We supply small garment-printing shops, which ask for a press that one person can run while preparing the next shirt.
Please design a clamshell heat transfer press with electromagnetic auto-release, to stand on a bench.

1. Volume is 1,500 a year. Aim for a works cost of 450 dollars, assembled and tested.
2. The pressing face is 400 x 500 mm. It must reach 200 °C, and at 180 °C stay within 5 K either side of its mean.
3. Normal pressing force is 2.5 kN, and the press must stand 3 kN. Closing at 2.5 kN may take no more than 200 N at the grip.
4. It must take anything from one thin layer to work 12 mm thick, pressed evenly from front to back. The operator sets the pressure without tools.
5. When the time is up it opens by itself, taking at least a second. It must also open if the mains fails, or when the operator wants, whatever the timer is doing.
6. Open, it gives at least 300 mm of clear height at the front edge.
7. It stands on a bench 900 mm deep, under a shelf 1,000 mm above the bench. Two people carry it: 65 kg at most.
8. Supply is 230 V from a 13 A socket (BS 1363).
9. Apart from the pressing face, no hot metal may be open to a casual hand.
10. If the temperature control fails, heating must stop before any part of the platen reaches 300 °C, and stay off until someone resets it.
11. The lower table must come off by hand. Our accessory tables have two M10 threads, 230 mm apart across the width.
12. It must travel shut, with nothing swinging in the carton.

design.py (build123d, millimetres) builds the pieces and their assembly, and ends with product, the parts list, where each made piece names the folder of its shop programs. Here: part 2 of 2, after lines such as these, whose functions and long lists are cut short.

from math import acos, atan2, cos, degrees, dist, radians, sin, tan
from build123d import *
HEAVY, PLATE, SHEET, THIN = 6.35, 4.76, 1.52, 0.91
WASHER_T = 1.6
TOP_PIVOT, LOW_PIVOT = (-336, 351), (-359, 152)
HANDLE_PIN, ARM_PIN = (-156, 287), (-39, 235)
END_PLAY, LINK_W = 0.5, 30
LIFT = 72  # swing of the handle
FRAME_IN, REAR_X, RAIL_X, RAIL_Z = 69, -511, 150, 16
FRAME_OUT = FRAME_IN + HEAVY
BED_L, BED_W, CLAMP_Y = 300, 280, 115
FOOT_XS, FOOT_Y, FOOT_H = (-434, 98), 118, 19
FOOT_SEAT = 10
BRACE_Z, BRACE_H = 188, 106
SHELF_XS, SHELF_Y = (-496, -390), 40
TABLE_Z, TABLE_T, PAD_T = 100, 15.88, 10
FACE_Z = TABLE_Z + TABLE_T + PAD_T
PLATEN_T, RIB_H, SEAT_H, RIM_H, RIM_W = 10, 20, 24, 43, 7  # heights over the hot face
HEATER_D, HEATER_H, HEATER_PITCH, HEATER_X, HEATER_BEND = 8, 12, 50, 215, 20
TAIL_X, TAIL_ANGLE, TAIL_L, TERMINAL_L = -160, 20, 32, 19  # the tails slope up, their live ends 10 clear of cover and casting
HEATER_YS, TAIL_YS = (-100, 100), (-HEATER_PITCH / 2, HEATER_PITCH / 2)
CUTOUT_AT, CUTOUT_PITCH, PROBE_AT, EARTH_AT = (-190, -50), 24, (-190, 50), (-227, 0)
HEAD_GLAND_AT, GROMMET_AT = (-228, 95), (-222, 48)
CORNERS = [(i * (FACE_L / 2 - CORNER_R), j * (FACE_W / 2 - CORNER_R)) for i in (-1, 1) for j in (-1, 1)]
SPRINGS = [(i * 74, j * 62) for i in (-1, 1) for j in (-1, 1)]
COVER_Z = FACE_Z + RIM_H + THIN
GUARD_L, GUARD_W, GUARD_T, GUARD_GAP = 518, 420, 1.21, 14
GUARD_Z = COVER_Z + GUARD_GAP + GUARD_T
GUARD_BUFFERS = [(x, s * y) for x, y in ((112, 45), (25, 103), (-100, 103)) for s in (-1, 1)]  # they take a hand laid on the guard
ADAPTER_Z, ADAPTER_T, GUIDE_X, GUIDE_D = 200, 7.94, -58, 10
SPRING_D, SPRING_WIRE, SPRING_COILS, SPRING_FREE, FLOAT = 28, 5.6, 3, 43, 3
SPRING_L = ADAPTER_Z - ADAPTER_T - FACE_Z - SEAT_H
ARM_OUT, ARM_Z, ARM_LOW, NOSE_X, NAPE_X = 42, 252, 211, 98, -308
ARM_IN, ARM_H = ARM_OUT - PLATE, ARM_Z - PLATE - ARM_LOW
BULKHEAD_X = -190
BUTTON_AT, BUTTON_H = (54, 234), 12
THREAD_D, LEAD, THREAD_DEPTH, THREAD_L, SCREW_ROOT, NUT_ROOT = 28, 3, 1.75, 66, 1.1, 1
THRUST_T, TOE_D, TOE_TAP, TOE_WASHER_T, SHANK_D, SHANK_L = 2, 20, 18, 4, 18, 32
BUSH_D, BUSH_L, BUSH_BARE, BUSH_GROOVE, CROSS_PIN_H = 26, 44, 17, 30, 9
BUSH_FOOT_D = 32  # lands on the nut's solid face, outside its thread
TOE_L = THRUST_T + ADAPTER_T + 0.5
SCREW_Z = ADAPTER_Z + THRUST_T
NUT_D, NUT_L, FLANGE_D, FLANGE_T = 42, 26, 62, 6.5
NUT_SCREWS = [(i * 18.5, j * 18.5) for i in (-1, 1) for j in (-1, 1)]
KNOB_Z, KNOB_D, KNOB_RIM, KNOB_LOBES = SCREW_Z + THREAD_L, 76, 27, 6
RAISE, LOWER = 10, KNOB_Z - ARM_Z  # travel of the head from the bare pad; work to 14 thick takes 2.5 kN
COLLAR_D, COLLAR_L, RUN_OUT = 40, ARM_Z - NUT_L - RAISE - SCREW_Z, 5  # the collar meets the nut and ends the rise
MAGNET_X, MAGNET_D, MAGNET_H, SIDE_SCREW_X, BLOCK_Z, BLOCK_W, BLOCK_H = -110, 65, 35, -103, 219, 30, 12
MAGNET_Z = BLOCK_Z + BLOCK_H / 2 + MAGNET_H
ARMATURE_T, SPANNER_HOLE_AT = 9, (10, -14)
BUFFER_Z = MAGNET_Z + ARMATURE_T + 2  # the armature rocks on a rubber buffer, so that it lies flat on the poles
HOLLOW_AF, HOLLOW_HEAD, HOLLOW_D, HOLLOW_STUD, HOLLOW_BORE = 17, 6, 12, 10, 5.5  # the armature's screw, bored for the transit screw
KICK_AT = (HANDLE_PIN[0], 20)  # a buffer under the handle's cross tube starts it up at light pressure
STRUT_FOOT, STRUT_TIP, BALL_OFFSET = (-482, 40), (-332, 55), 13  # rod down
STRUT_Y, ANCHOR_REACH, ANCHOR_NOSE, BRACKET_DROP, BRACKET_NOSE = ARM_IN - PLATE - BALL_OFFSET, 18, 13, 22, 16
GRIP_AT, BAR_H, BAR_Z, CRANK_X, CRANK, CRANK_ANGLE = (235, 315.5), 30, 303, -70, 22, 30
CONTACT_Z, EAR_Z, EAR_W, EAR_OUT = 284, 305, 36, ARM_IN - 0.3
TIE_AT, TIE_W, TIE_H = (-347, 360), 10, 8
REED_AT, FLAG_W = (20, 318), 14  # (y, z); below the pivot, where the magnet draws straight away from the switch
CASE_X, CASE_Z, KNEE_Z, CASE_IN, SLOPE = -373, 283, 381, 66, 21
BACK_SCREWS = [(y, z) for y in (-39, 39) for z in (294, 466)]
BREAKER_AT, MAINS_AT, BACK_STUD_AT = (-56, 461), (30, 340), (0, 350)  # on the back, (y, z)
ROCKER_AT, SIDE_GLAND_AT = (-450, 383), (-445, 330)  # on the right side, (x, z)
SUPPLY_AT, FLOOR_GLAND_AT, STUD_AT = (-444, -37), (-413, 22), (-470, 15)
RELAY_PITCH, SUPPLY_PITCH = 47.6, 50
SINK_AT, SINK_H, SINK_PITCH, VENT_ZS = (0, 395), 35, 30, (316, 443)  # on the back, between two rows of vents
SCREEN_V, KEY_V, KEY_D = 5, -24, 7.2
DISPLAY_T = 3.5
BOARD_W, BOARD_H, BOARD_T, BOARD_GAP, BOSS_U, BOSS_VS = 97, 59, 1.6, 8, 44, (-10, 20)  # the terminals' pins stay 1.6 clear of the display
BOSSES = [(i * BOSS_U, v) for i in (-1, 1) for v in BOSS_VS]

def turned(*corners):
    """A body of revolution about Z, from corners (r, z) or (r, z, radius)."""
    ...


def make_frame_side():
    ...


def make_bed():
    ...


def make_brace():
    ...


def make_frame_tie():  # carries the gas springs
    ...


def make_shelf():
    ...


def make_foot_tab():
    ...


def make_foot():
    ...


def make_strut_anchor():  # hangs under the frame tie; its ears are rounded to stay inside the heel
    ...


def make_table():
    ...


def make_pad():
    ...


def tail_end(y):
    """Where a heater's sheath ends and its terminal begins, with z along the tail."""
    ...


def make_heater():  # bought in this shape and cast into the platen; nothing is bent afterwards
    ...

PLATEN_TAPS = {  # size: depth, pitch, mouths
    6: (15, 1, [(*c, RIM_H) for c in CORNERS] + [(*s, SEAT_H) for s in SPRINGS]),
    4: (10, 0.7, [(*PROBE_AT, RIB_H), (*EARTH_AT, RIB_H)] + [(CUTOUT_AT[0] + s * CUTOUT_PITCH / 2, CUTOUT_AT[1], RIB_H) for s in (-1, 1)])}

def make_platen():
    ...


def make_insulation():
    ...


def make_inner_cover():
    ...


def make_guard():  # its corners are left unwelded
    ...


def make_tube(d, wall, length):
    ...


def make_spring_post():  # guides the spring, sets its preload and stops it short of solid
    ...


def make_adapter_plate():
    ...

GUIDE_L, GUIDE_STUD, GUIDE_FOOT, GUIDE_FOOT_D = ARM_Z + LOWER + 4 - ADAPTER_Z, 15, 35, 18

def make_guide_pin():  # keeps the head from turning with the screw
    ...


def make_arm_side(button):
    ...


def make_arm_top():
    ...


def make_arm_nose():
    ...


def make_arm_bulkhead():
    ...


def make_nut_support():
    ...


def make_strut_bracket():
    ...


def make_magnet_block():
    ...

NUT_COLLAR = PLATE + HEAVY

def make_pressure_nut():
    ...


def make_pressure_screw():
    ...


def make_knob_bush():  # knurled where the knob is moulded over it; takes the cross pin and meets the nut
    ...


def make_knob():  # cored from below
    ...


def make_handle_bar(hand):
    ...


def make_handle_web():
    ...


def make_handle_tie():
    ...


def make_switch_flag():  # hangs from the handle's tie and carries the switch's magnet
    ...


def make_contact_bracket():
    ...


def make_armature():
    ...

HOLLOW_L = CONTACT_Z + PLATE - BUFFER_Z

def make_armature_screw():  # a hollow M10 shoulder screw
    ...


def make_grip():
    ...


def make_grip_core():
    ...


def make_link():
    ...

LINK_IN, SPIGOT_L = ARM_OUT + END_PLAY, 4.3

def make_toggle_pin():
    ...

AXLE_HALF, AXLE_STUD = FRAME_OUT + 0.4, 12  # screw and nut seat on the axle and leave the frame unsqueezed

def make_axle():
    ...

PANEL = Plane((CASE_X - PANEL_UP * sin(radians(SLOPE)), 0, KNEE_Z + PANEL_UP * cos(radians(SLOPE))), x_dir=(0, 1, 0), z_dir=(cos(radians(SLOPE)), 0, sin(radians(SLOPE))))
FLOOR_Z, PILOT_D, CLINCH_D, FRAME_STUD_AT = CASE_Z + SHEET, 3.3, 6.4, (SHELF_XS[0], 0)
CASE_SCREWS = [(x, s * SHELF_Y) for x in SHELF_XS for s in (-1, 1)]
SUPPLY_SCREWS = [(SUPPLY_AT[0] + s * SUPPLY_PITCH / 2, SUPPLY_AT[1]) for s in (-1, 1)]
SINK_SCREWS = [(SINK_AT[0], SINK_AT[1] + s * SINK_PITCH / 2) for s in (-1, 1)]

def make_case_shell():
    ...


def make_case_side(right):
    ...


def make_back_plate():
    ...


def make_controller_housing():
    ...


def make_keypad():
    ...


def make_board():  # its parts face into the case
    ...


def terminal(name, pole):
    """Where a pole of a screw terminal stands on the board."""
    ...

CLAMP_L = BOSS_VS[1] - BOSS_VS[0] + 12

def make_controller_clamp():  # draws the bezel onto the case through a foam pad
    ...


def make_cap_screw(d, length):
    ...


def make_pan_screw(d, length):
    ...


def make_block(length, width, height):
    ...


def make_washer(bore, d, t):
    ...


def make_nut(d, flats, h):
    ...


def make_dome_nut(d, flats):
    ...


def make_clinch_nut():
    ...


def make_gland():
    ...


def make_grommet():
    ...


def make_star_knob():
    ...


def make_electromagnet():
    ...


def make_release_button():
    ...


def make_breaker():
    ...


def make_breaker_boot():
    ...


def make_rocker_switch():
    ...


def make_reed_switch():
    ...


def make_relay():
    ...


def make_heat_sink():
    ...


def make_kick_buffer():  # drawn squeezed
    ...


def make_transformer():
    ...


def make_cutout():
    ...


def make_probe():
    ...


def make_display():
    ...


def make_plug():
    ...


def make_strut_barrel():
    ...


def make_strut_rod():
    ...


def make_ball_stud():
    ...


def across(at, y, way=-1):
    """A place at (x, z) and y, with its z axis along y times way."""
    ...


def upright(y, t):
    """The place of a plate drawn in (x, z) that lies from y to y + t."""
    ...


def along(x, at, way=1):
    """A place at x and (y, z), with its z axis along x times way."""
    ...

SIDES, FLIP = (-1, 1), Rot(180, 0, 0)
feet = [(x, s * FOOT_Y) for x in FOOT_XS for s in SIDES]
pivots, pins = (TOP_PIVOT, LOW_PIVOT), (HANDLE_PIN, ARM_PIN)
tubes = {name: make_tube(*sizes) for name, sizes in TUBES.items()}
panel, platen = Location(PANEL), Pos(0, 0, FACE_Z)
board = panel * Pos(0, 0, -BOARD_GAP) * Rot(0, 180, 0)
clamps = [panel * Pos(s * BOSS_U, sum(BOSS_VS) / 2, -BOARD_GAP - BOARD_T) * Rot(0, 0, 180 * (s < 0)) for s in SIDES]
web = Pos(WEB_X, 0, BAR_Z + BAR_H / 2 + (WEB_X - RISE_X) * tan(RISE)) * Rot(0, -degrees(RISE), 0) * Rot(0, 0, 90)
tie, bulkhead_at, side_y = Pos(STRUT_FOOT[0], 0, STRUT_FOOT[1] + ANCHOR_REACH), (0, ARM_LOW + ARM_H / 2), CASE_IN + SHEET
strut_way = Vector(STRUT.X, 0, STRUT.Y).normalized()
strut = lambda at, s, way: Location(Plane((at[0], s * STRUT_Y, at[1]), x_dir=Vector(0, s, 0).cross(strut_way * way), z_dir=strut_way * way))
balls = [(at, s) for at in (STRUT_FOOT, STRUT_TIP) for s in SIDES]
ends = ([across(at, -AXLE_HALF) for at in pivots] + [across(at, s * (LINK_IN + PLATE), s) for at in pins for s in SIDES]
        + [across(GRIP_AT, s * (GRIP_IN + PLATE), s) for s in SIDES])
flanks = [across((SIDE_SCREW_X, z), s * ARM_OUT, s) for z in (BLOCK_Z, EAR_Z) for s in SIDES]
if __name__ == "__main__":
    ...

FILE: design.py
    # Glands: mains, case side, case floor, head, arm
    glands = [along(REAR_X - SHEET, MAINS_AT, -1), across(SIDE_GLAND_AT, side_y, 1), Pos(*FLOOR_GLAND_AT, CASE_Z) * FLIP,
              Pos(*HEAD_GLAND_AT, COVER_Z), along(BULKHEAD_X, bulkhead_at, -1)]
    breaker, rocker, reed = along(REAR_X, BREAKER_AT, -1), across(ROCKER_AT, side_y, 1), along(CASE_X, REED_AT)
    button, magnet, grommet = across(BUTTON_AT, -ARM_OUT), Pos(MAGNET_X, 0, MAGNET_Z), Pos(*GROMMET_AT, COVER_Z)
    sink, supply = along(REAR_X, SINK_AT) * Rot(0, 0, -90), Pos(*SUPPLY_AT, FLOOR_Z)
    relay, hollow = sink * Pos(0, 0, SINK_H), Pos(MAGNET_X, 0, CONTACT_Z + PLATE)
    cutout, probe, earth = (platen * Pos(*at, RIB_H) for at in (CUTOUT_AT, PROBE_AT, EARTH_AT))
    studs, frame_stud = [Pos(*STUD_AT, FLOOR_Z), along(REAR_X, BACK_STUD_AT)], Pos(*FRAME_STUD_AT, CASE_Z)
    plug = Pos(-330, 190, 0)
    over = lambda h: Pos(0, 0, h)

    frame_side, shelf, foot_tab, foot, link = make_frame_side(), make_shelf(), make_foot_tab(), make_foot(), make_link()
    axle, toggle_pin, spring_post, heater, clamp = make_axle(), make_toggle_pin(), make_spring_post(), make_heater(), make_controller_clamp()
    spring, gland, star_knob, ball_stud = make_tube(SPRING_D, SPRING_WIRE, SPRING_L), make_gland(), make_star_knob(), make_ball_stud()
    barrel, rod, guard_spacer = make_strut_barrel(), make_strut_rod(), make_tube(14, 3.5, GUARD_GAP)
    wide_washer, plain_washer, lock_washer = make_washer(6.4, 18, WASHER_T), make_washer(6.4, 12, WASHER_T), make_washer(6.1, 11.8, WASHER_T)
    m5x10, m5x12, m6x16, m6x20, m6x65 = (make_cap_screw(*size) for size in ((5, 10), (5, 12), (6, 16), (6, 20), (6, 65)))
    m4x8, m6x30, sheet_screw, board_screw = (make_pan_screw(*size) for size in ((4, 8), (6, 30), (4.2, 9.5), (2.9, 9.5)))
    dome_nut, axle_nut, stud_nut, gland_nut = make_dome_nut(6, 10), make_dome_nut(10, 16), make_nut(8, 13, 9.2), make_nut(16, 22, 5)
    m10_washer, ring_terminal = make_washer(10.5, 20, 2), make_washer(4.3, 9, 0.8)

    assembly = Compound(children=[
        *[upright(y, HEAVY) * frame_side for y in (-FRAME_OUT, FRAME_IN)],  # Frame side
        over(TABLE_Z - HEAVY) * make_bed(),  # Bed
        along(REAR_X + 1, (0, BRACE_Z)) * make_brace(),  # Brace
        tie * make_frame_tie(),  # Frame tie
        tie * FLIP * make_strut_anchor(),  # Strut anchor
        *[Pos(x, 0, CASE_Z - PLATE) * shelf for x in SHELF_XS],  # Case shelf
        *[Pos(x, y, FOOT_H) * Rot(0, 0, 180 * (y > 0)) * foot_tab for x, y in feet],  # Foot tab
        *[Pos(at) * foot for at in feet],  # Foot
        *[Pos(*at, FOOT_SEAT) * FLIP * m6x20 for at in feet],  # Foot screw
        *[Pos(*at, FOOT_H + PLATE) * dome_nut for at in feet],  # Foot nut
        over(TABLE_Z) * make_table(),  # Table
        over(TABLE_Z + TABLE_T) * make_pad(),  # Pad
        *[Pos(0, s * CLAMP_Y, TABLE_Z - HEAVY) * star_knob for s in SIDES],  # Star knob
        platen * make_platen(),  # Platen
        *[platen * Pos(0, y, HEATER_H) * heater for y in HEATER_YS],  # Heater
        cutout * make_cutout(),  # Thermal cutout
        probe * make_probe(),  # Probe
        *[place * ring_terminal for place in (earth, *studs, frame_stud)],  # Earth terminal
        *[platen * Pos(mouth) * over(0.8) * m4x8 for mouth in PLATEN_TAPS[4][2]],  # Platen screw
        platen * over(RIB_H) * make_insulation(),  # Insulation
        over(COVER_Z) * make_inner_cover(),  # Inner cover
        *[Pos(*at, COVER_Z) * guard_spacer for at in CORNERS],  # Guard spacer
        *[Pos(*at, COVER_Z) * turned((0, 0), (8, 0), (7, GUARD_GAP), (0, GUARD_GAP)) for at in GUARD_BUFFERS],  # Guard buffer
        grommet * make_grommet(),  # Grommet
        over(GUARD_Z) * make_guard(),  # Guard
        *[Pos(*at, GUARD_Z) * wide_washer for at in CORNERS],  # Guard washer
        *[Pos(*at, GUARD_Z + WASHER_T) * m6x30 for at in CORNERS],  # Guard screw
        *[platen * Pos(*at, SEAT_H) * spring_post for at in SPRINGS],  # Spring post
        *[platen * Pos(*at, SEAT_H) * spring for at in SPRINGS],  # Platen spring
        *[Pos(*at, ADAPTER_Z) * wide_washer for at in SPRINGS],  # Post washer
        *[Pos(*at, ADAPTER_Z + WASHER_T) * lock_washer for at in SPRINGS],  # Post lock washer
        *[Pos(*at, ADAPTER_Z + 2 * WASHER_T) * m6x65 for at in SPRINGS],  # Post screw
        over(ADAPTER_Z) * make_adapter_plate(),  # Adapter plate
        Pos(GUIDE_X, 0, ADAPTER_Z) * make_guide_pin(),  # Guide pin
        Pos(GUIDE_X, 0, ADAPTER_Z - ADAPTER_T) * FLIP * make_nut(10, 16, 5),  # Guide nut
        over(ADAPTER_Z) * make_washer(TOE_D + 0.3, COLLAR_D, THRUST_T),  # Thrust washer
        over(SCREW_Z) * make_pressure_screw(),  # Pressure screw
        over(SCREW_Z - TOE_L) * FLIP * make_washer(10.5, 28, TOE_WASHER_T),  # Toe washer
        over(SCREW_Z - TOE_L - TOE_WASHER_T) * FLIP * make_cap_screw(10, 20),  # Toe screw
        over(KNOB_Z) * make_knob(),  # Knob
        over(KNOB_Z) * make_knob_bush(),  # Knob bush
        across((0, KNOB_Z + CROSS_PIN_H), BUSH_FOOT_D / 2) * make_tube(5, 1, BUSH_FOOT_D),  # Knob pin
        upright(-ARM_OUT, PLATE) * make_arm_side(True),  # Left arm side
        upright(ARM_IN, PLATE) * make_arm_side(False),  # Right arm side
        over(ARM_Z - PLATE) * make_arm_top(),  # Arm top
        along(NOSE_X - PLATE, (0, (ARM_Z + ARM_LOW) / 2)) * make_arm_nose(),  # Arm nose
        along(BULKHEAD_X, bulkhead_at) * make_arm_bulkhead(),  # Arm bulkhead
        over(ARM_Z - NUT_COLLAR) * make_nut_support(),  # Nut support
        Pos(STRUT_TIP[0], 0, STRUT_TIP[1] - BRACKET_DROP) * make_strut_bracket(),  # Strut bracket
        *[across(at, ARM_IN) * tubes["Cross tube"] for at in (LOW_PIVOT, HANDLE_PIN)],  # Cross tube
        over(ARM_Z) * make_pressure_nut(),  # Pressure nut
        *[Pos(*at, ARM_Z - NUT_COLLAR - FLANGE_T) * FLIP * m5x12 for at in NUT_SCREWS],  # Flange screw
        Pos(SIDE_SCREW_X, 0, BLOCK_Z) * make_magnet_block(),  # Magnet block
        magnet * make_electromagnet(),  # Electromagnet
        Pos(MAGNET_X, 0, BLOCK_Z - BLOCK_H / 2) * FLIP * make_cap_screw(8, 25),  # Magnet screw
        button * make_release_button(),  # Release button
        Pos(*KICK_AT, ARM_Z) * make_kick_buffer(),  # Kick buffer
        across((0, 0), PLATE / 2 - ARM_OUT) * make_handle_bar(1),  # Left handle bar
        across((0, 0), ARM_OUT - PLATE / 2) * make_handle_bar(-1),  # Right handle bar
        web * make_handle_web(),  # Handle web
        Pos(TIE_AT[0], 0, TIE_AT[1]) * make_handle_tie(),  # Handle tie
        along(TIE_AT[0] - TIE_W / 2, REED_AT) * make_switch_flag(),  # Switch flag
        along(TIE_AT[0] - TIE_W / 2, REED_AT, -1) * turned((0, 0), (3, 0), (3, 3), (0, 3)),  # Switch magnet
        across(GRIP_AT, 0) * make_grip_core(),  # Grip core
        across(GRIP_AT, 0) * make_grip(),  # Grip
        Pos(SIDE_SCREW_X, 0, CONTACT_Z) * make_contact_bracket(),  # Contact bracket
        magnet * make_armature(),  # Armature
        magnet * over(ARMATURE_T) * m10_washer,  # Armature washer
        Pos(MAGNET_X, 0, BUFFER_Z) * make_tube(22, 5, CONTACT_Z - BUFFER_Z),  # Armature buffer
        hollow * make_armature_screw(),  # Armature screw
        hollow * over(HOLLOW_HEAD) * make_cap_screw(5, 45),  # Transit screw
        *[place * plain_washer for place in flanks],  # Side washer
        *[place * over(WASHER_T) * m6x16 for place in flanks],  # Side screw
        *[across((SIDE_SCREW_X, EAR_Z), s * (EAR_OUT - PLATE), -s) * dome_nut for s in SIDES],  # Ear nut
        *[upright(y, PLATE) * link for y in (-LINK_IN - PLATE, LINK_IN)],  # Link
        *[across(at, 0) * toggle_pin for at in pins],  # Toggle pin

        *[across(at, 0) * axle for at in pivots],  # Axle
        *[across(at, s * (ARM_OUT + END_PLAY / 2), s) * tubes["Axle spacer"] for at in pivots for s in SIDES],  # Axle spacer
        *[across(at, AXLE_HALF, 1) * m10_washer for at in pivots],  # Axle washer
        *[across(at, AXLE_HALF + 2, 1) * axle_nut for at in pivots],  # Axle nut
        *[place * wide_washer for place in ends],  # End washer
        *[place * over(WASHER_T) * lock_washer for place in ends],  # Lock washer
        *[place * over(2 * WASHER_T) * m6x16 for place in ends],  # End screw

        *[strut(STRUT_TIP, s, -1) * barrel for s in SIDES],  # Gas spring barrel
        *[strut(STRUT_FOOT, s, 1) * rod for s in SIDES],  # Gas spring rod
        *[across(at, s * (ARM_IN - PLATE), -s) * ball_stud for at, s in balls],  # Ball stud
        *[across(at, s * ARM_IN, s) * stud_nut for at, s in balls],  # Stud nut
        make_case_shell(),  # Case shell
        upright(-side_y, SHEET) * make_case_side(False),  # Left case side
        upright(CASE_IN, SHEET) * make_case_side(True),  # Right case side
        along(REAR_X - SHEET, (0, 0)) * make_back_plate(),  # Back plate
        *[along(REAR_X - SHEET, at, -1) * sheet_screw for at in BACK_SCREWS],  # Back screw
        *[Pos(*at, FLOOR_Z) * make_clinch_nut() for at in CASE_SCREWS],  # Case nut
        *[Pos(*at, CASE_Z - PLATE) * FLIP * m5x10 for at in CASE_SCREWS],  # Case screw
        frame_stud * over(0.8) * make_pan_screw(4, 6),  # Frame earth screw
        sink * make_heat_sink(),  # Heat sink
        *[along(REAR_X - SHEET, at, -1) * m4x8 for at in SINK_SCREWS],  # Sink screw
        relay * make_relay(),  # Solid state relay
        supply * make_transformer(),  # Transformer
        *[relay * Pos(s * RELAY_PITCH / 2, 0, 3) * make_pan_screw(4, 10) for s in SIDES],  # Relay screw
        *[Pos(*at, CASE_Z) * FLIP * m4x8 for at in SUPPLY_SCREWS],  # Transformer screw
        *[place * over(-SHEET) * FLIP * m4x8 for place in studs],  # Earth screw
        *[place * over(0.8) * make_nut(4, 7, 3.2) for place in studs],  # Earth nut
        rocker * make_rocker_switch(),  # Rocker switch
        breaker * make_breaker(),  # Circuit breaker
        breaker * over(SHEET) * make_breaker_boot(),  # Breaker boot
        reed * make_reed_switch(),  # Reed switch
        reed * over(-SHEET) * FLIP * make_nut(8, 13, 4),  # Reed nut
        *[place * gland for place in glands],  # Gland
        *[place * over(-t) * FLIP * gland_nut for place, t in zip(glands, (SHEET, SHEET, SHEET, THIN))],  # Gland nut
        plug * make_plug(),  # Mains plug
        panel * make_controller_housing(),  # Controller housing
        panel * make_keypad(),  # Keypad
        panel * make_display(),  # Display
        board * make_board(),  # Controller board
        panel * Pos(0, SCREEN_V + 3, -BOARD_GAP) * make_block(50, 20, BOARD_GAP - DISPLAY_T),  # Display pad
        *[place * over(-SHEET) * clamp for place in clamps],  # Controller clamp
        *[place * Pos(12, 0) * make_block(8, CLAMP_L, BOARD_GAP + BOARD_T - SHEET) for place in clamps],  # Clamp pad
        *[board * Pos(*at, BOARD_T + SHEET) * board_screw for at in BOSSES],  # Board screw
    ])

    def n(name, *numbers):
        """Copies by number: n("Foot", 1, 2)."""
        return [f"{name}-{k}" for k in numbers or (1,)]

    def put(copies, *path):
        """A step of assembly; path leads from the place outward."""
        return {"put": [copies] if isinstance(copies, str) else copies, "path": [list(Vector(move)) for move in path]}

    def point(place, x=0, y=0, z=0):
        return list((place * Pos(x, y, z)).position)

    def lead(body, place, at, way):
        """A point of a wire on a placed part, and the way it runs there."""
        return [body, point(place, *at), list(Vector(point(place, *way)) - place.position)]

    def wire(colour, d, *through):
        return {"d": d, "finish": f"{colour} rubber", "through": list(through)}

    def back(route):
        return [[body, at, [-v for v in way]] for body, at, way in route[::-1]]

    TWO, FOUR = (1, 2), (1, 2, 3, 4)
    X, Y, Z = (Vector(v) for v in ((1, 0, 0), (0, 1, 0), (0, 0, 1)))
    xz = lambda at, y=0: [at[0], y, at[1]]
    OUT, IN = (0, 0, 1), (0, 0, -1)

    # Wiring: the cord and both conduits run from gland to gland
    cord = [lead("frame", plug, (-24, 0, 8), (-1, 0, 0)), ["frame", [-545, 110, 60], [-0.3, -0.3, 1]], ["frame", [-565, 45, 290], [0, -0.2, 1]], lead("frame", glands[0], (0, 0, 25), IN)]
    head_run = [lead("frame", glands[1], (0, 0, 25), OUT), ["frame", [-425, 150, 250], [0.4, 0, -1]], ["platen", [-275, 125, 235], [1, -0.3, 0.2]], lead("platen", glands[3], (0, 0, 25), IN)]
    arm_run = [lead("frame", glands[2], (0, 0, 25), OUT), ["frame", [-350, 12, 195], [1, -0.1, 0.2]], lead("arm", glands[4], (0, 0, 25), IN)]
    to_head = [lead("frame", glands[1], (0, 0, -9), OUT), *head_run, lead("platen", glands[3], (0, 0, -9), IN)]
    to_arm = [lead("frame", glands[2], (0, 0, -9), OUT), *arm_run, lead("arm", glands[4], (0, 0, -9), IN)]
    inlet = [*cord, lead("frame", glands[0], (0, 0, -9), IN)]
    pad_of = lambda name, pole: lead("frame", board, (*terminal(name, pole), BOARD_T), OUT)
    pole = lambda x, y: lead("frame", rocker, (x, y, -24), IN)
    relay_post = lambda x, y: lead("frame", relay, (x, y, 24), OUT)
    supply_post = lambda x, y: lead("frame", supply, (x, y, 42), OUT)
    breaker_tab = lambda x: lead("frame", breaker, (x, 0, -30), IN)
    cutout_tab = lambda y: lead("platen", cutout, (0, y, 12), (0, y, 1))
    tail = lambda k, s: lead("platen", platen * Pos(0, HEATER_YS[k], HEATER_H) * tail_end(TAIL_YS[s > 0]), (0, 0, TERMINAL_L - 7), (-1 if k else 1, 0, 0))
    stud, back_stud, frame_earth = (lead("frame", place, (4, 0, 0.8), (0.3, 0, 1)) for place in (*studs, frame_stud))
    between = lambda colour, d, start, end, route=(): wire(colour, d, start, *route, *back([end]))
    cables = [
        wire("black", 9, *cord), {"d": 13, "finish": "steel", "through": head_run}, {"d": 11, "finish": "steel", "through": arm_run},
        # Cores in the head have silicone and glass-fibre insulation, the cord PVC, and earth cores are green and yellow
        # Mains: breaker and two-pole switch, then relay, cut-out and both heater sections; the transformer lies across the switch
        wire("brown", 3, *inlet, *back([breaker_tab(-4)])), wire("blue", 3, *inlet, *back([pole(5, -10)])), wire("green", 3, *inlet, *back([stud])),
        between("brown", 3, breaker_tab(4), pole(-5, -10)), between("brown", 3, pole(-5, 10), relay_post(22, 14)),
        between("brown", 2, pole(-5, 10), supply_post(-15, 15)), between("blue", 2, pole(5, 10), supply_post(-15, -15)),
        between("brown", 3, relay_post(22, -14), cutout_tab(5), [*to_head, ["platen", [-236, 75, COVER_Z - 12], [0, -1, 0]]]), between("brown", 3, cutout_tab(-5), tail(0, 1)),
        between("brown", 3, tail(0, 1), tail(1, -1), [lead("platen", platen, (-208, 25, 35), (0, 1, 0))]),
        between("blue", 3, tail(0, -1), tail(1, 1), [lead("platen", platen, (-236, y, 26), (0, 1, 0)) for y in (-60, 60)]), between("blue", 3, pole(5, 10), tail(1, 1), to_head),
        between("green", 3, stud, lead("platen", earth, (0, 4, 0.8), (0, 0.5, 1)), [*to_head, lead("platen", platen, (-228, 70, 29), (0, -1, 0))]),
        between("green", 3, stud, back_stud), between("green", 3, stud, frame_earth, [["frame", [-483, 8, FLOOR_Z + 25], [-1, -0.5, 0]]]),
        # The release button's closed contact lies in series with the magnet, so it opens the press whatever the controller does
        # 12 V: two cores from each terminal of the controller, kept out of the head's conduit; their ties in the arm are left out
        *[cable for k, colour in enumerate(("red", "black")) for s in [1 - 2 * k] for cable in (
            between(colour, 1.6, pad_of("supply", k), supply_post(15, 10 * s)),
            between(colour, 1.6, pad_of("relay", k), relay_post(-22, 14 * s)),
            between(colour, 1.6, pad_of("reed", k), lead("frame", reed, (1.5 * s, 0, -16), IN)),
            between(colour, 1.6, pad_of("probe", k), lead("platen", probe, (-20, s, 2), (-1, 0, 0.3)),
                    [*to_arm, ["arm", [BULKHEAD_X + 20, 15, ARM_LOW - 4], [-0.5, 0.7, -1]], *[lead("platen", grommet, (0, s, z), IN) for z in (8, -4)]]),
            between(colour, 1.6, pad_of("magnet", k), lead("arm", magnet, (-24, 2 * s, -MAGNET_H), (-1, 0, -1)), to_arm),
            between(colour, 1.6, pad_of("release", k), lead("arm", button, (3 * s, 0, -26), IN),
                    [*to_arm, *[["arm", [x, 24, ARM_LOW + 2], [1, 0, 0]] for x in (-150, 25)]]))]]

    def made(material, finish, *names):
        return {name: {"folder": name.lower().replace(" ", "_"), "material": material, "finish": finish} for name in names}

    def bought(what, *names, **more):
        return {name: {"bought": what, **more} for name in names}

    def thread(male, d, pitch, start, end, x=0):
        return {"male": male, "d": d, "pitch": pitch, "from": [x, 0, start], "to": [x, 0, end]}

    STEEL, S355, PAINT, DARK, ZINC = "mild steel S235", "structural steel S355", "#e4e6e8 paint", "#b4b9bf paint", "zinc steel"
    GAS = "gas spring 8/18, damped to 0.05 m/s over its whole stroke of 60, 205.5 long, with ball joints, 650 N"
    pieces = {
        **made(S355, PAINT, "Frame side"), **made(STEEL, PAINT, "Bed", "Brace", "Frame tie", "Strut anchor", "Case shelf", "Foot tab"),
        **made(STEEL, DARK, "Left arm side", "Right arm side", "Arm top", "Arm nose", "Arm bulkhead", "Nut support", "Strut bracket", "Cross tube",
               "Left handle bar", "Right handle bar", "Handle web", "Handle tie", "Switch flag"),
        **made(STEEL, ZINC, "Link", "Contact bracket", "Armature", "Magnet block", "Axle spacer"),
        **made(S355, ZINC, "Adapter plate"),
        **made("steel DC01", PAINT, "Guard", "Case shell", "Left case side", "Right case side", "Back plate"),
        **made("galvanised steel DX51D", ZINC, "Inner cover", "Controller clamp"),
        **made("free-cutting steel 11SMnPb30", ZINC, "Spring post", "Guide pin", "Grip core", "Knob bush", "Armature screw"),
        **made("alloy steel 42CrMo4", ZINC, "Axle", "Toggle pin"),
        **made("steel C45", ZINC, "Pressure screw"),
        **made("phosphor bronze", "bronze", "Pressure nut"),
        **made("aluminium A356", "aluminium", "Platen"),  # its hot face is PTFE
        **made("aluminium 5052-H32", "aluminium", "Table"),
        **made("silicone", "#55585c rubber", "Pad", "Keypad"),  # the pad is sponge
        **made("rubber NBR", "black rubber", "Foot", "Grip"),
        **made("bakelite", "black plastic", "Knob"),
        **made("ABS V0", "#b8b2ae plastic", "Controller housing"),
        **made("stainless spring steel 301", "steel", "Platen spring"),
        **made("FR4", "green plastic", "Controller board"),
        # Toe, magnet, armature, flange, side, foot and case screws go in with thread lock
        **bought("ISO4762 M5x10", "Case screw"), **bought("ISO4762 M5x12", "Flange screw"), **bought("ISO4762 M6x16", "Side screw", "End screw"),
        **bought("ISO4762 M6x20", "Foot screw"), **bought("ISO4762 M6x65", "Post screw"), **bought("ISO4762 M10x20", "Toe screw"),
        **bought("ISO4762 M8x25", "Magnet screw"), **bought("ISO4762 M5x45", "Transit screw"),  # locks the press shut for carrying
        **bought("ISO7045 M4x6", "Frame earth screw"), **bought("ISO7045 M4x10", "Relay screw"),
        **bought("CLINCH M5", "Case nut"), **bought("ISO4035 M10", "Guide nut"),
        **bought("ISO7045 M4x8", "Platen screw", "Earth screw", "Transformer screw", "Sink screw"),
        # Ceramic spacers and stainless screws keep the platen's heat from the guard
        **bought("ISO7045 M6x30", "Guard screw", material="stainless steel 304", finish="steel"),
        **bought("steatite spacer 7 x 14 x 14", "Guard spacer", material="ceramic", finish="white", grams=4),
        **bought("TAPPING 4.2x9.5", "Back screw"), **bought("TAPPING 2.9x9.5", "Board screw"),
        **bought("DIN1587 M6", "Foot nut", "Ear nut"), **bought("DIN1587 M10", "Axle nut"), **bought("ISO7040 M8", "Stud nut"),
        **bought("ISO4032 M4", "Earth nut"), **bought("ISO4035 M8x1", "Reed nut"), **bought("MAGNET 6x3", "Switch magnet"),
        **bought("ISO7089 M6", "Side washer"), **bought("ISO7089 M10", "Axle washer", "Armature washer"),
        **bought("large washer ISO 7093 M6", "Guard washer", "Post washer", "End washer", material=STEEL, finish=ZINC),
        **bought("hardened washer DIN 6340 M10", "Toe washer", material="steel C45", finish="blackened steel"),
        **bought("spring lock washer DIN 127 M6", "Lock washer", "Post lock washer", material="spring steel", finish=ZINC),
        **bought("bronze thrust washer 20 x 40 x 2", "Thrust washer", material="phosphor bronze", finish="bronze"),
        **bought("spring pin ISO 8752 5 x 32", "Knob pin", material="spring steel", finish="blackened steel"),
        **bought("earth ring terminal M4, serrated, nickel-plated", "Earth terminal", material="steel DC01", finish="nickel"),
        **bought("rubber buffer sleeve 12 x 22 x 15", "Armature buffer", material="silicone", finish="black rubber"),  # squeezed to 13
        **bought("rubber buffer 20 x 30 with M6 stud, 20 N/mm", "Kick buffer", material="silicone", finish="black rubber", threads=[thread(True, 6, 1, 0, -6)]),  # squeezed to 25
        **bought("silicone bumper 16 x 14", "Guard buffer", material="silicone", finish="black rubber"),
        **bought("silicone grommet 5 x 8", "Grommet", material="silicone", finish="black rubber"),
        **bought("self-adhesive foam strip 8 x 12, 42 long", "Clamp pad", material="foam", finish="black foam"),  # squeezed to 8
        **bought("self-adhesive foam strip 20 x 6, 50 long", "Display pad", material="foam", finish="black foam"),  # squeezed to 4.5
        # One gland grips the cord; the other four are conduit fittings of the same thread and outline
        **bought("nickel-plated brass gland M16 x 1.5, silicone seal", "Gland", material="brass C360", finish="nickel", threads=[thread(True, 16, 1.5, 0, -8)]),
        **bought("gland lock nut M16 x 1.5", "Gland nut", material="brass C360", finish="brass", threads=[thread(False, 16, 1.5, 0, 5)]),
        **bought("star knob DIN 6336 M10 x 20", "Star knob", finish="black plastic", grams=55, threads=[thread(True, 10, 1.5, 0, 20)]),
        **bought(GAS, "Gas spring barrel", material=STEEL, finish="black paint"), **bought(GAS, "Gas spring rod", material=STEEL, finish="chrome"),
        **bought(GAS, "Ball stud", material="steel C45", finish=ZINC, threads=[thread(True, 8, 1.25, 0, -15)]),
        **bought("sheathed tubular heater 230 V 900 W", "Heater", material="stainless steel 304", finish="steel", grams=380),
        **bought("ceramic bimetal thermal cut-out 260 C, manual reset, 250 V 16 A", "Thermal cutout", finish="white", material="ceramic", grams=8),
        **bought("type K thermocouple probe, ring lug M4", "Probe", material="stainless steel 304", finish="steel"),
        **bought("mineral fibre insulation mat, 700 C, cut to size", "Insulation", finish="white felt", material="mineral fibre", grams=350),
        **bought("holding electromagnet 65 x 35, 12 V 8 W, 1670 N", "Electromagnet", material=STEEL, finish=ZINC, grams=750,
                 threads=[thread(False, 8, 1.25, -MAGNET_H, 15 - MAGNET_H), thread(False, 5, 0.8, 0, -12)]),
        **bought("push button switch 16 mm, normally closed, 24 V 2 A", "Release button", finish="red plastic", grams=20, threads=[thread(True, 16, 1, 0, -16)]),
        **bought("reed switch, barrel M8 x 1, 50 V 0.5 A", "Reed switch", finish="black plastic", grams=8, threads=[thread(True, 8, 1, 0, -16)]),
        **bought("two-pole lit rocker switch 22 x 30, 250 V 16 A", "Rocker switch", finish="red plastic", material="PA6 V0", grams=15),
        **bought("thermal circuit breaker 250 V 10 A", "Circuit breaker", finish="black plastic", grams=18, threads=[thread(True, 10, 1, 0, 10)]),
        **bought("breaker boot with nut M10 x 1", "Breaker boot", finish="black plastic", grams=5, threads=[thread(False, 10, 1, 0, 10)]),
        **bought("solid state relay 230 V 25 A, input 3 to 32 V, with finger cover", "Solid state relay", finish="black plastic", grams=110),
        **bought("relay heat sink 60 x 50 x 35, 3.5 K/W, with thermal paste", "Heat sink", material="aluminium 6063-T6", finish="aluminium",
                 threads=[thread(False, 4, 0.7, z, end, s * pitch / 2) for pitch, z, end in ((SINK_PITCH, 0, 9), (RELAY_PITCH, SINK_H, SINK_H - 9)) for s in SIDES]),
        **bought("enclosed safety transformer with thermal fuse, rectifier and regulator, 230 V to 12 V DC 24 W", "Transformer", finish="grey plastic", grams=620,
                 threads=[thread(False, 4, 0.7, 0, 9, s * SUPPLY_PITCH / 2) for s in SIDES]),
        **bought("segment display module with serial driver, 3.3 V 0.1 W", "Display", finish="black plastic", grams=25),
        **bought("mains plug BS 1363 with 13 A fuse", "Mains plug", finish="black plastic", grams=60)}

    pieces["Guide pin"]["threads"] = [thread(True, 10, 1.5, -2.5, -GUIDE_STUD)]
    pieces["Adapter plate"]["threads"] = [thread(False, 10, 1.5, 0, -ADAPTER_T, GUIDE_X)]
    pieces["Armature screw"]["threads"] = [thread(True, 10, 1.5, -HOLLOW_L - 2.5, -HOLLOW_L - HOLLOW_STUD)]
    pieces["Armature"]["threads"] = [thread(False, 10, 1.5, ARMATURE_T, 0)]

    def side_screws(first, second):
        return [put(f"{name}-{k}", Y * s * 30) for k, s in zip((first, second), SIDES) for name in ("Side washer", "Side screw")]

    def end_screw(k, s):
        return [put(f"{name}-{k}", Y * s * 30) for name in ("End washer", "Lock washer", "End screw")]

    def end_parts(*numbers):
        return [copy for name in ("End washer", "Lock washer", "End screw") for copy in n(name, *numbers)]

    def from_back(copy, move):
        """Into the case through its open back."""
        return put(copy, move, X * -180)

    normal, guard_buffers = PANEL.z_dir, n("Guard buffer", *range(1, len(GUARD_BUFFERS) + 1))
    frame_steps = [
        put("Frame side-1", Y * -30), put(["Brace-1", "Frame tie-1", *n("Case shelf", *TWO)], Y * 30), put("Strut anchor-1", Z * -30, Y * 60),
        put("Frame side-2", Y * 30), put("Bed-1", Z * 30), put(n("Foot tab", 1, 3), Y * -30), put(n("Foot tab", 2, 4), Y * 30)]
    arm_steps = [
        put("Left arm side-1", Y * -30), put(["Nut support-1", "Arm bulkhead-1", "Cross tube-1", "Strut bracket-1"], Y * 30),
        put("Right arm side-1", Y * 30), put("Arm top-1", Z * 30), put("Arm nose-1", X * 30),
        put("Pressure nut-1", Z * -60), put(n("Flange screw", *FOUR), Z * -50),
        put("Gland-5", X * -230), put("Release button-1", Y * -40), put("Kick buffer-1", Z * 20),
        put("Magnet block-1", Z * -40), *side_screws(1, 2), put("Electromagnet-1", Z * 40), put("Magnet screw-1", Z * -40),
        {**put("Pressure screw-1", Z * -90), "lead": LEAD, "at": [0, 0, ARM_Z]},
        {"group": "knob", "steps": [put("Knob bush-1", Z * -30), put("Knob-1", Z * 40)]}, put("@knob", Z * 40), put("Knob pin-1", Y * 50),
        put("Thrust washer-1", Z * -30), {"group": "adapter", "steps": [put("Adapter plate-1", Z * -30), put("Guide pin-1", Z * 30), put("Guide nut-1", Z * -30)]},
        put("@adapter", Z * -90), put("Toe washer-1", Z * -20), put("Toe screw-1", Z * -30)]
    platen_steps = [
        put(n("Heater", *TWO), Z * 30), put("Platen-1", Z * -60),  # the platen is cast round the heaters
        put(["Thermal cutout-1", "Probe-1", "Earth terminal-1"], Z * 50),
        put(n("Platen screw", *FOUR), Z * 50), put("Insulation-1", Z * 50),
        {"group": "cover", "steps": [put("Inner cover-1", Z * 30), put("Gland-4", Z * 30), put("Gland nut-4", Z * -50), put("Grommet-1", Z * 30)]}, put("@cover", Z * 60),
        *[put(copies, Z * 60) for copies in (n("Guard spacer", *FOUR), guard_buffers, "Guard-1", n("Guard washer", *FOUR), n("Guard screw", *FOUR),
                                             n("Spring post", *FOUR), n("Platen spring", *FOUR))]]
    handle_steps = [
        put("Left handle bar-1", Y * -30), put(["Handle web-1", "Handle tie-1", "Cross tube-2"], Y * 30), put("Switch flag-1", Z * -30), put("Right handle bar-1", Y * 30),
        put("Switch magnet-1", X * -20), {"group": "grip", "steps": [put("Grip core-1", X * 30), put("Grip-1", Y * 130)]}, put("@grip", X * 50),
        *end_screw(7, -1), *end_screw(8, 1), put("Contact bracket-1", Z * -50),
        put("Ear nut-1", Y * 15, Z * 40), put("Ear nut-2", Y * -15, Z * 40), *side_screws(3, 4),
        put("Armature screw-1", Z * 50), *[put(f"{name}-1", Z * -50) for name in ("Armature buffer", "Armature washer", "Armature")]]

    case_steps = [
        put("Case shell-1", Z * 30), put(n("Case nut", *FOUR), Z * 20, Y * 140), put("Left case side-1", Y * -30), put("Right case side-1", Y * 30),
        {"group": "controller", "steps": [put("Controller housing-1", normal * 30), put("Keypad-1", normal * -30),
                                          {"group": "board", "steps": [put("Controller board-1", normal * -30), put("Display pad-1", normal * 30), put("Display-1", normal * 30)]},
                                          put("@board", normal * -30)]},
        put(n("Clamp pad", *TWO), normal * -170), put("@controller", normal * 40),
        put("Controller clamp-1", normal * -5, Z * -40, X * -180), put("Controller clamp-2", normal * -5, Z * -40, X * -180),
        put(n("Board screw", *FOUR), normal * -170),
        put("Reed switch-1", X * 30), put("Reed nut-1", X * -180), put("Gland-3", Z * -30), from_back("Gland nut-3", Z * 40),
        put("Earth screw-1", Z * -30), from_back("Earth terminal-2", Z * 40), from_back("Earth nut-1", Z * 40),
        from_back("Transformer-1", Z * 30), put(n("Transformer screw", *TWO), Z * -30)]

    order = [
        *frame_steps, put(n("Foot", *FOUR), Z * -30), put(n("Foot screw", *FOUR), Z * -30), put(n("Foot nut", *FOUR), Z * 20),
        put("Table-1", Z * 30), put("Pad-1", Z * 30), put(n("Star knob", *TWO), Z * -30),
        {"group": "head", "steps": [*arm_steps, {"group": "platen", "steps": platen_steps}, put("@platen", Z * -80),
                                    put(n("Post washer", 1, 3), Y * -40), put(n("Post washer", 2, 4), Y * 40),
                                    *[put(n(name, *FOUR), Z * 80) for name in ("Post lock washer", "Post screw")]]},
        put("@head", Z * 40, X * 30, Z * 70, X * 700), put(n("Axle spacer", 3, 4), Z * 115, X * 700), put("Axle-2", Y * -200),
        *end_screw(2, -1), put("Axle washer-2", Y * 30), put("Axle nut-2", Y * 30),
        {"group": "case", "steps": case_steps}, put("@case", Z * 260), put(n("Case screw", *FOUR), Z * -20),
        from_back("Earth terminal-4", Z * 40), from_back("Frame earth screw-1", Z * 40),
        put(["Rocker switch-1", "Gland-2"], Y * 40), from_back("Gland nut-2", Y * -25),
        {"group": "back", "steps": [put("Back plate-1", X * -30), put("Gland-1", X * -30), put("Gland nut-1", X * 30),
                                    put("Circuit breaker-1", X * 30), put("Breaker boot-1", X * -30), put("Earth screw-2", X * -30),
                                    put("Earth terminal-3", X * 30), put("Earth nut-2", X * 30), put("Heat sink-1", X * 30), put(n("Sink screw", *TWO), X * -30),
                                    put("Solid state relay-1", X * 30), put(n("Relay screw", *TWO), X * 40)]},
        put("@back", X * -80), put(n("Back screw", *FOUR), X * -30),
        {"group": "handle", "steps": handle_steps}, put("@handle", Z * 250), put(n("Axle spacer", 1, 2), X * 40, Z * 200), put("Axle-1", Y * -200),
        *end_screw(1, -1), put("Axle washer-1", Y * 30), put("Axle nut-1", Y * 30),
        put(n("Toggle pin", *TWO), Y * -120), put("Link-1", Y * -40), put("Link-2", Y * 40),
        *end_screw(3, -1), *end_screw(5, -1), *end_screw(4, 1), *end_screw(6, 1),
        # The gas springs are clipped onto their studs at full length, with the head propped open; listed closed
        *[step for k, s in zip(TWO, SIDES) for step in (
            put(n("Gas spring barrel", k) + n("Gas spring rod", k) + n("Ball stud", k, k + 2), Y * -s * 16, strut_way * 35, Z * 52, X * -255),
            put(n("Stud nut", k, k + 2), Y * s * 14, Z * -80))],
        put("Transit screw-1", Z * 60), put("Mains plug-1", Y * 60)]

    def welds(first, *others):
        return [[first, other, "weld"] for other in others]

    frame_ties = ["Bed-1", "Brace-1", "Frame tie-1", *n("Case shelf", *TWO)]
    arm_ties = ["Arm top-1", "Arm nose-1", "Arm bulkhead-1", "Nut support-1", "Strut bracket-1", "Cross tube-1"]
    handle_ties = ["Handle web-1", "Handle tie-1", "Cross tube-2"]
    unlocked = {"transit": 360 * 15}
    is_open = {**unlocked, "lift": LIFT}
    product = {
        "name": "Clamshell heat transfer press with electromagnetic auto-release",
        "yearly": 1500,
        "pieces": pieces,
        "bodies": {
            "frame": ["Frame side-1"],  # both greased axles and their spacers are free to turn in it
            # The armature rocks a little on its buffer
            "handle": ["Left handle bar-1", "Right handle bar-1", *handle_ties, "Switch flag-1", "Switch magnet-1", "Grip core-1", "Grip-1", "Contact bracket-1", "Armature-1",
                       "Armature washer-1", "Armature buffer-1", "Armature screw-1", *n("Side washer", 3, 4), *n("Side screw", 3, 4),
                       *n("Ear nut", *TWO), *end_parts(7, 8)],
            "links": [*n("Link", *TWO), *n("Toggle pin", *TWO), *end_parts(3, 4, 5, 6)],
            "arm": ["Left arm side-1", "Right arm side-1", *arm_ties, "Pressure nut-1", *n("Flange screw", *FOUR), "Magnet block-1", "Electromagnet-1",
                    "Magnet screw-1", "Release button-1", "Kick buffer-1", *n("Side washer", *TWO), *n("Side screw", *TWO), "Gland-5",
                    *n("Ball stud", 3, 4), *n("Stud nut", 3, 4)],
            "screw": ["Pressure screw-1", "Toe washer-1", "Toe screw-1", "Knob-1", "Knob bush-1", "Knob pin-1"],
            "transit screw": ["Transit screw-1"],
            "adapter": ["Adapter plate-1", "Guide pin-1", "Guide nut-1", "Thrust washer-1"],
            "platen": ["Platen-1", *n("Heater", *TWO), "Thermal cutout-1", "Probe-1", "Earth terminal-1", "Insulation-1", "Inner cover-1", "Guard-1",
                       "Gland-4", "Gland nut-4", "Grommet-1", *guard_buffers, *[copy for name in ("Platen screw", "Guard spacer", "Guard washer", "Guard screw", "Spring post",
                                                                     "Platen spring", "Post washer", "Post lock washer", "Post screw") for copy in n(name, *FOUR)]],
            **{f"{part} {k}": n(f"Gas spring {part}", k) for part in ("barrel", "rod") for k in TWO}},
        "joins": [
            # MIG fillet welds; the case's seams are TIG welded
            *welds("Frame side-1", *frame_ties, *n("Foot tab", 1, 3)), *welds("Frame side-2", *frame_ties, *n("Foot tab", 2, 4)),
            *welds("Frame tie-1", "Strut anchor-1"), *welds("Left arm side-1", *arm_ties), *welds("Right arm side-1", *arm_ties),
            *welds("Arm top-1", "Arm nose-1"), *welds("Handle tie-1", "Switch flag-1"),
            *welds("Left handle bar-1", *handle_ties), *welds("Right handle bar-1", *handle_ties),
            *welds("Case shell-1", "Left case side-1", "Right case side-1"),
            *[["Platen-1", copy, "overmould"] for copy in n("Heater", *TWO)],  # cast in
            ["Grip-1", "Grip core-1", "overmould"], ["Knob-1", "Knob bush-1", "overmould"],
            ["Pad-1", "Table-1", "glue"], ["Switch magnet-1", "Switch flag-1", "glue"],  # the pad with silicone adhesive
            ["Display pad-1", "Controller board-1", "glue"], ["Grommet-1", "Inner cover-1", "snap"],
            *[[copy, "Inner cover-1", "glue"] for copy in guard_buffers], *[[copy, "Case shell-1", "glue"] for copy in n("Clamp pad", *TWO)],
            *[[copy, "Case shell-1", "press"] for copy in n("Case nut", *FOUR)],  # clinched before the case is welded
            ["Knob pin-1", "Pressure screw-1", "press"], ["Knob pin-1", "Knob bush-1", "press"],
            ["Display-1", "Controller board-1", "solder"], ["Rocker switch-1", "Right case side-1", "snap"]],
        "joints": [
            {"name": "lift", "type": "hinge", "on": "frame", "moves": "handle", "at": xz(TOP_PIVOT), "axis": [0, -1, 0], "range": [0, LIFT], "after": unlocked,
             "holds_by": ["Gas spring rod-1", "Gas spring barrel-1"]},  # they hold it open; closed, the energised magnet holds it
            {"name": "transit", "type": "screw", "on": "arm", "moves": "transit screw", "at": [MAGNET_X, 0, MAGNET_Z], "axis": [0, 0, 1], "pitch": 0.8,
             "range": [0, unlocked["transit"]], "comes_out": True},
            {"name": "toggle", "type": "hinge", "on": "handle", "moves": "links", "at": xz(HANDLE_PIN), "axis": [0, -1, 0]},
            {"name": "knuckle", "type": "hinge", "on": "links", "moves": "arm", "at": xz(ARM_PIN), "axis": [0, -1, 0]},
            {"name": "pressure", "type": "screw", "on": "arm", "moves": "screw", "at": [0, 0, ARM_Z], "axis": [0, 0, 1], "pitch": LEAD,
             "range": [-360 * LOWER / LEAD, 360 * RAISE / LEAD], "after": is_open},
            {"name": "head", "type": "slide", "on": "arm", "moves": "adapter", "at": [GUIDE_X, 0, ARM_Z], "axis": [0, 0, 1]},
            {"name": "float", "type": "slide", "on": "adapter", "moves": "platen", "at": [0, 0, ADAPTER_Z], "axis": [0, 0, 1], "range": [0, FLOAT]},  # it also tilts to the work
            *[joint for k, s in zip(TWO, SIDES) for joint in (
                {"name": f"strut {k}", "type": "hinge", "on": "frame", "moves": f"rod {k}", "at": xz(STRUT_FOOT, s * STRUT_Y), "axis": [0, -1, 0]},
                {"name": f"stroke {k}", "type": "slide", "on": f"rod {k}", "moves": f"barrel {k}", "at": xz(STRUT_TIP, s * STRUT_Y), "axis": list(strut_way)})]],
        "loops": [{"between": ["arm", "frame"], "at": xz(LOW_PIVOT), "axis": [0, 1, 0]},  # the lower axle
                  {"between": ["screw", "adapter"], "at": [0, 0, ADAPTER_Z], "axis": [0, 0, 1]},
                  *[{"between": [f"barrel {k}", "arm"], "at": xz(STRUT_TIP, s * STRUT_Y), "axis": [0, 1, 0]} for k, s in zip(TWO, SIDES)]],
        "stops": [{"joint": "lift", "at": 0, "between": ["Armature-1", "Electromagnet-1"]},
                  {"joint": "lift", "at": LIFT, "between": ["Gas spring rod-1", "Gas spring barrel-1"]},
                  {"joint": "pressure", "at": 360 * RAISE / LEAD, "between": ["Pressure screw-1", "Pressure nut-1"]},
                  {"joint": "pressure", "at": -360 * LOWER / LEAD, "between": ["Knob bush-1", "Pressure nut-1"]},
                  {"joint": "float", "at": 0, "between": ["Post washer-1", "Adapter plate-1"]},
                  {"joint": "float", "at": FLOAT, "between": ["Spring post-1", "Adapter plate-1"]}],
        "springs": [{"copy": f"Platen spring-{k}", "from": ["platen", [*at, FACE_Z + SEAT_H]], "to": ["adapter", [*at, ADAPTER_Z - ADAPTER_T]]} for k, at in zip(FOUR, SPRINGS)],
        "cables": cables,
        "order": order,
        "show": [{"move": unlocked, "seconds": 0.7}, {"light": True, "seconds": 0.5}, {"move": {"lift": LIFT}, "seconds": 1.5},
                 {"move": {"pressure": 720}, "seconds": 1}, {"move": {"pressure": 0}, "seconds": 1}, {"move": {"lift": 0}, "seconds": 1.5}],
        "beside": ["Mains plug-1"],
        "spec": {"volts": 230, "watts": 1800, "hot": {"Platen-1": 225, "Heater-1": 260, "Heater-2": 260}, "grams": 55000, "mates": [["Table-1", "M10"]],
                 "loads": [{"on": "Platen-1", "at": [0, 0, FACE_Z], "way": [0, 0, 1], "newtons": 3000}, {"joint": "lift", "newtons": 250}],
                 "work": [{"drive": "lift", "by": "arm", "out": "stroke 1", "travel": 45},  # the head 30 degrees open
                          {"drive": "pressure", "by": "hand", "out": "head", "travel": 10}]}}
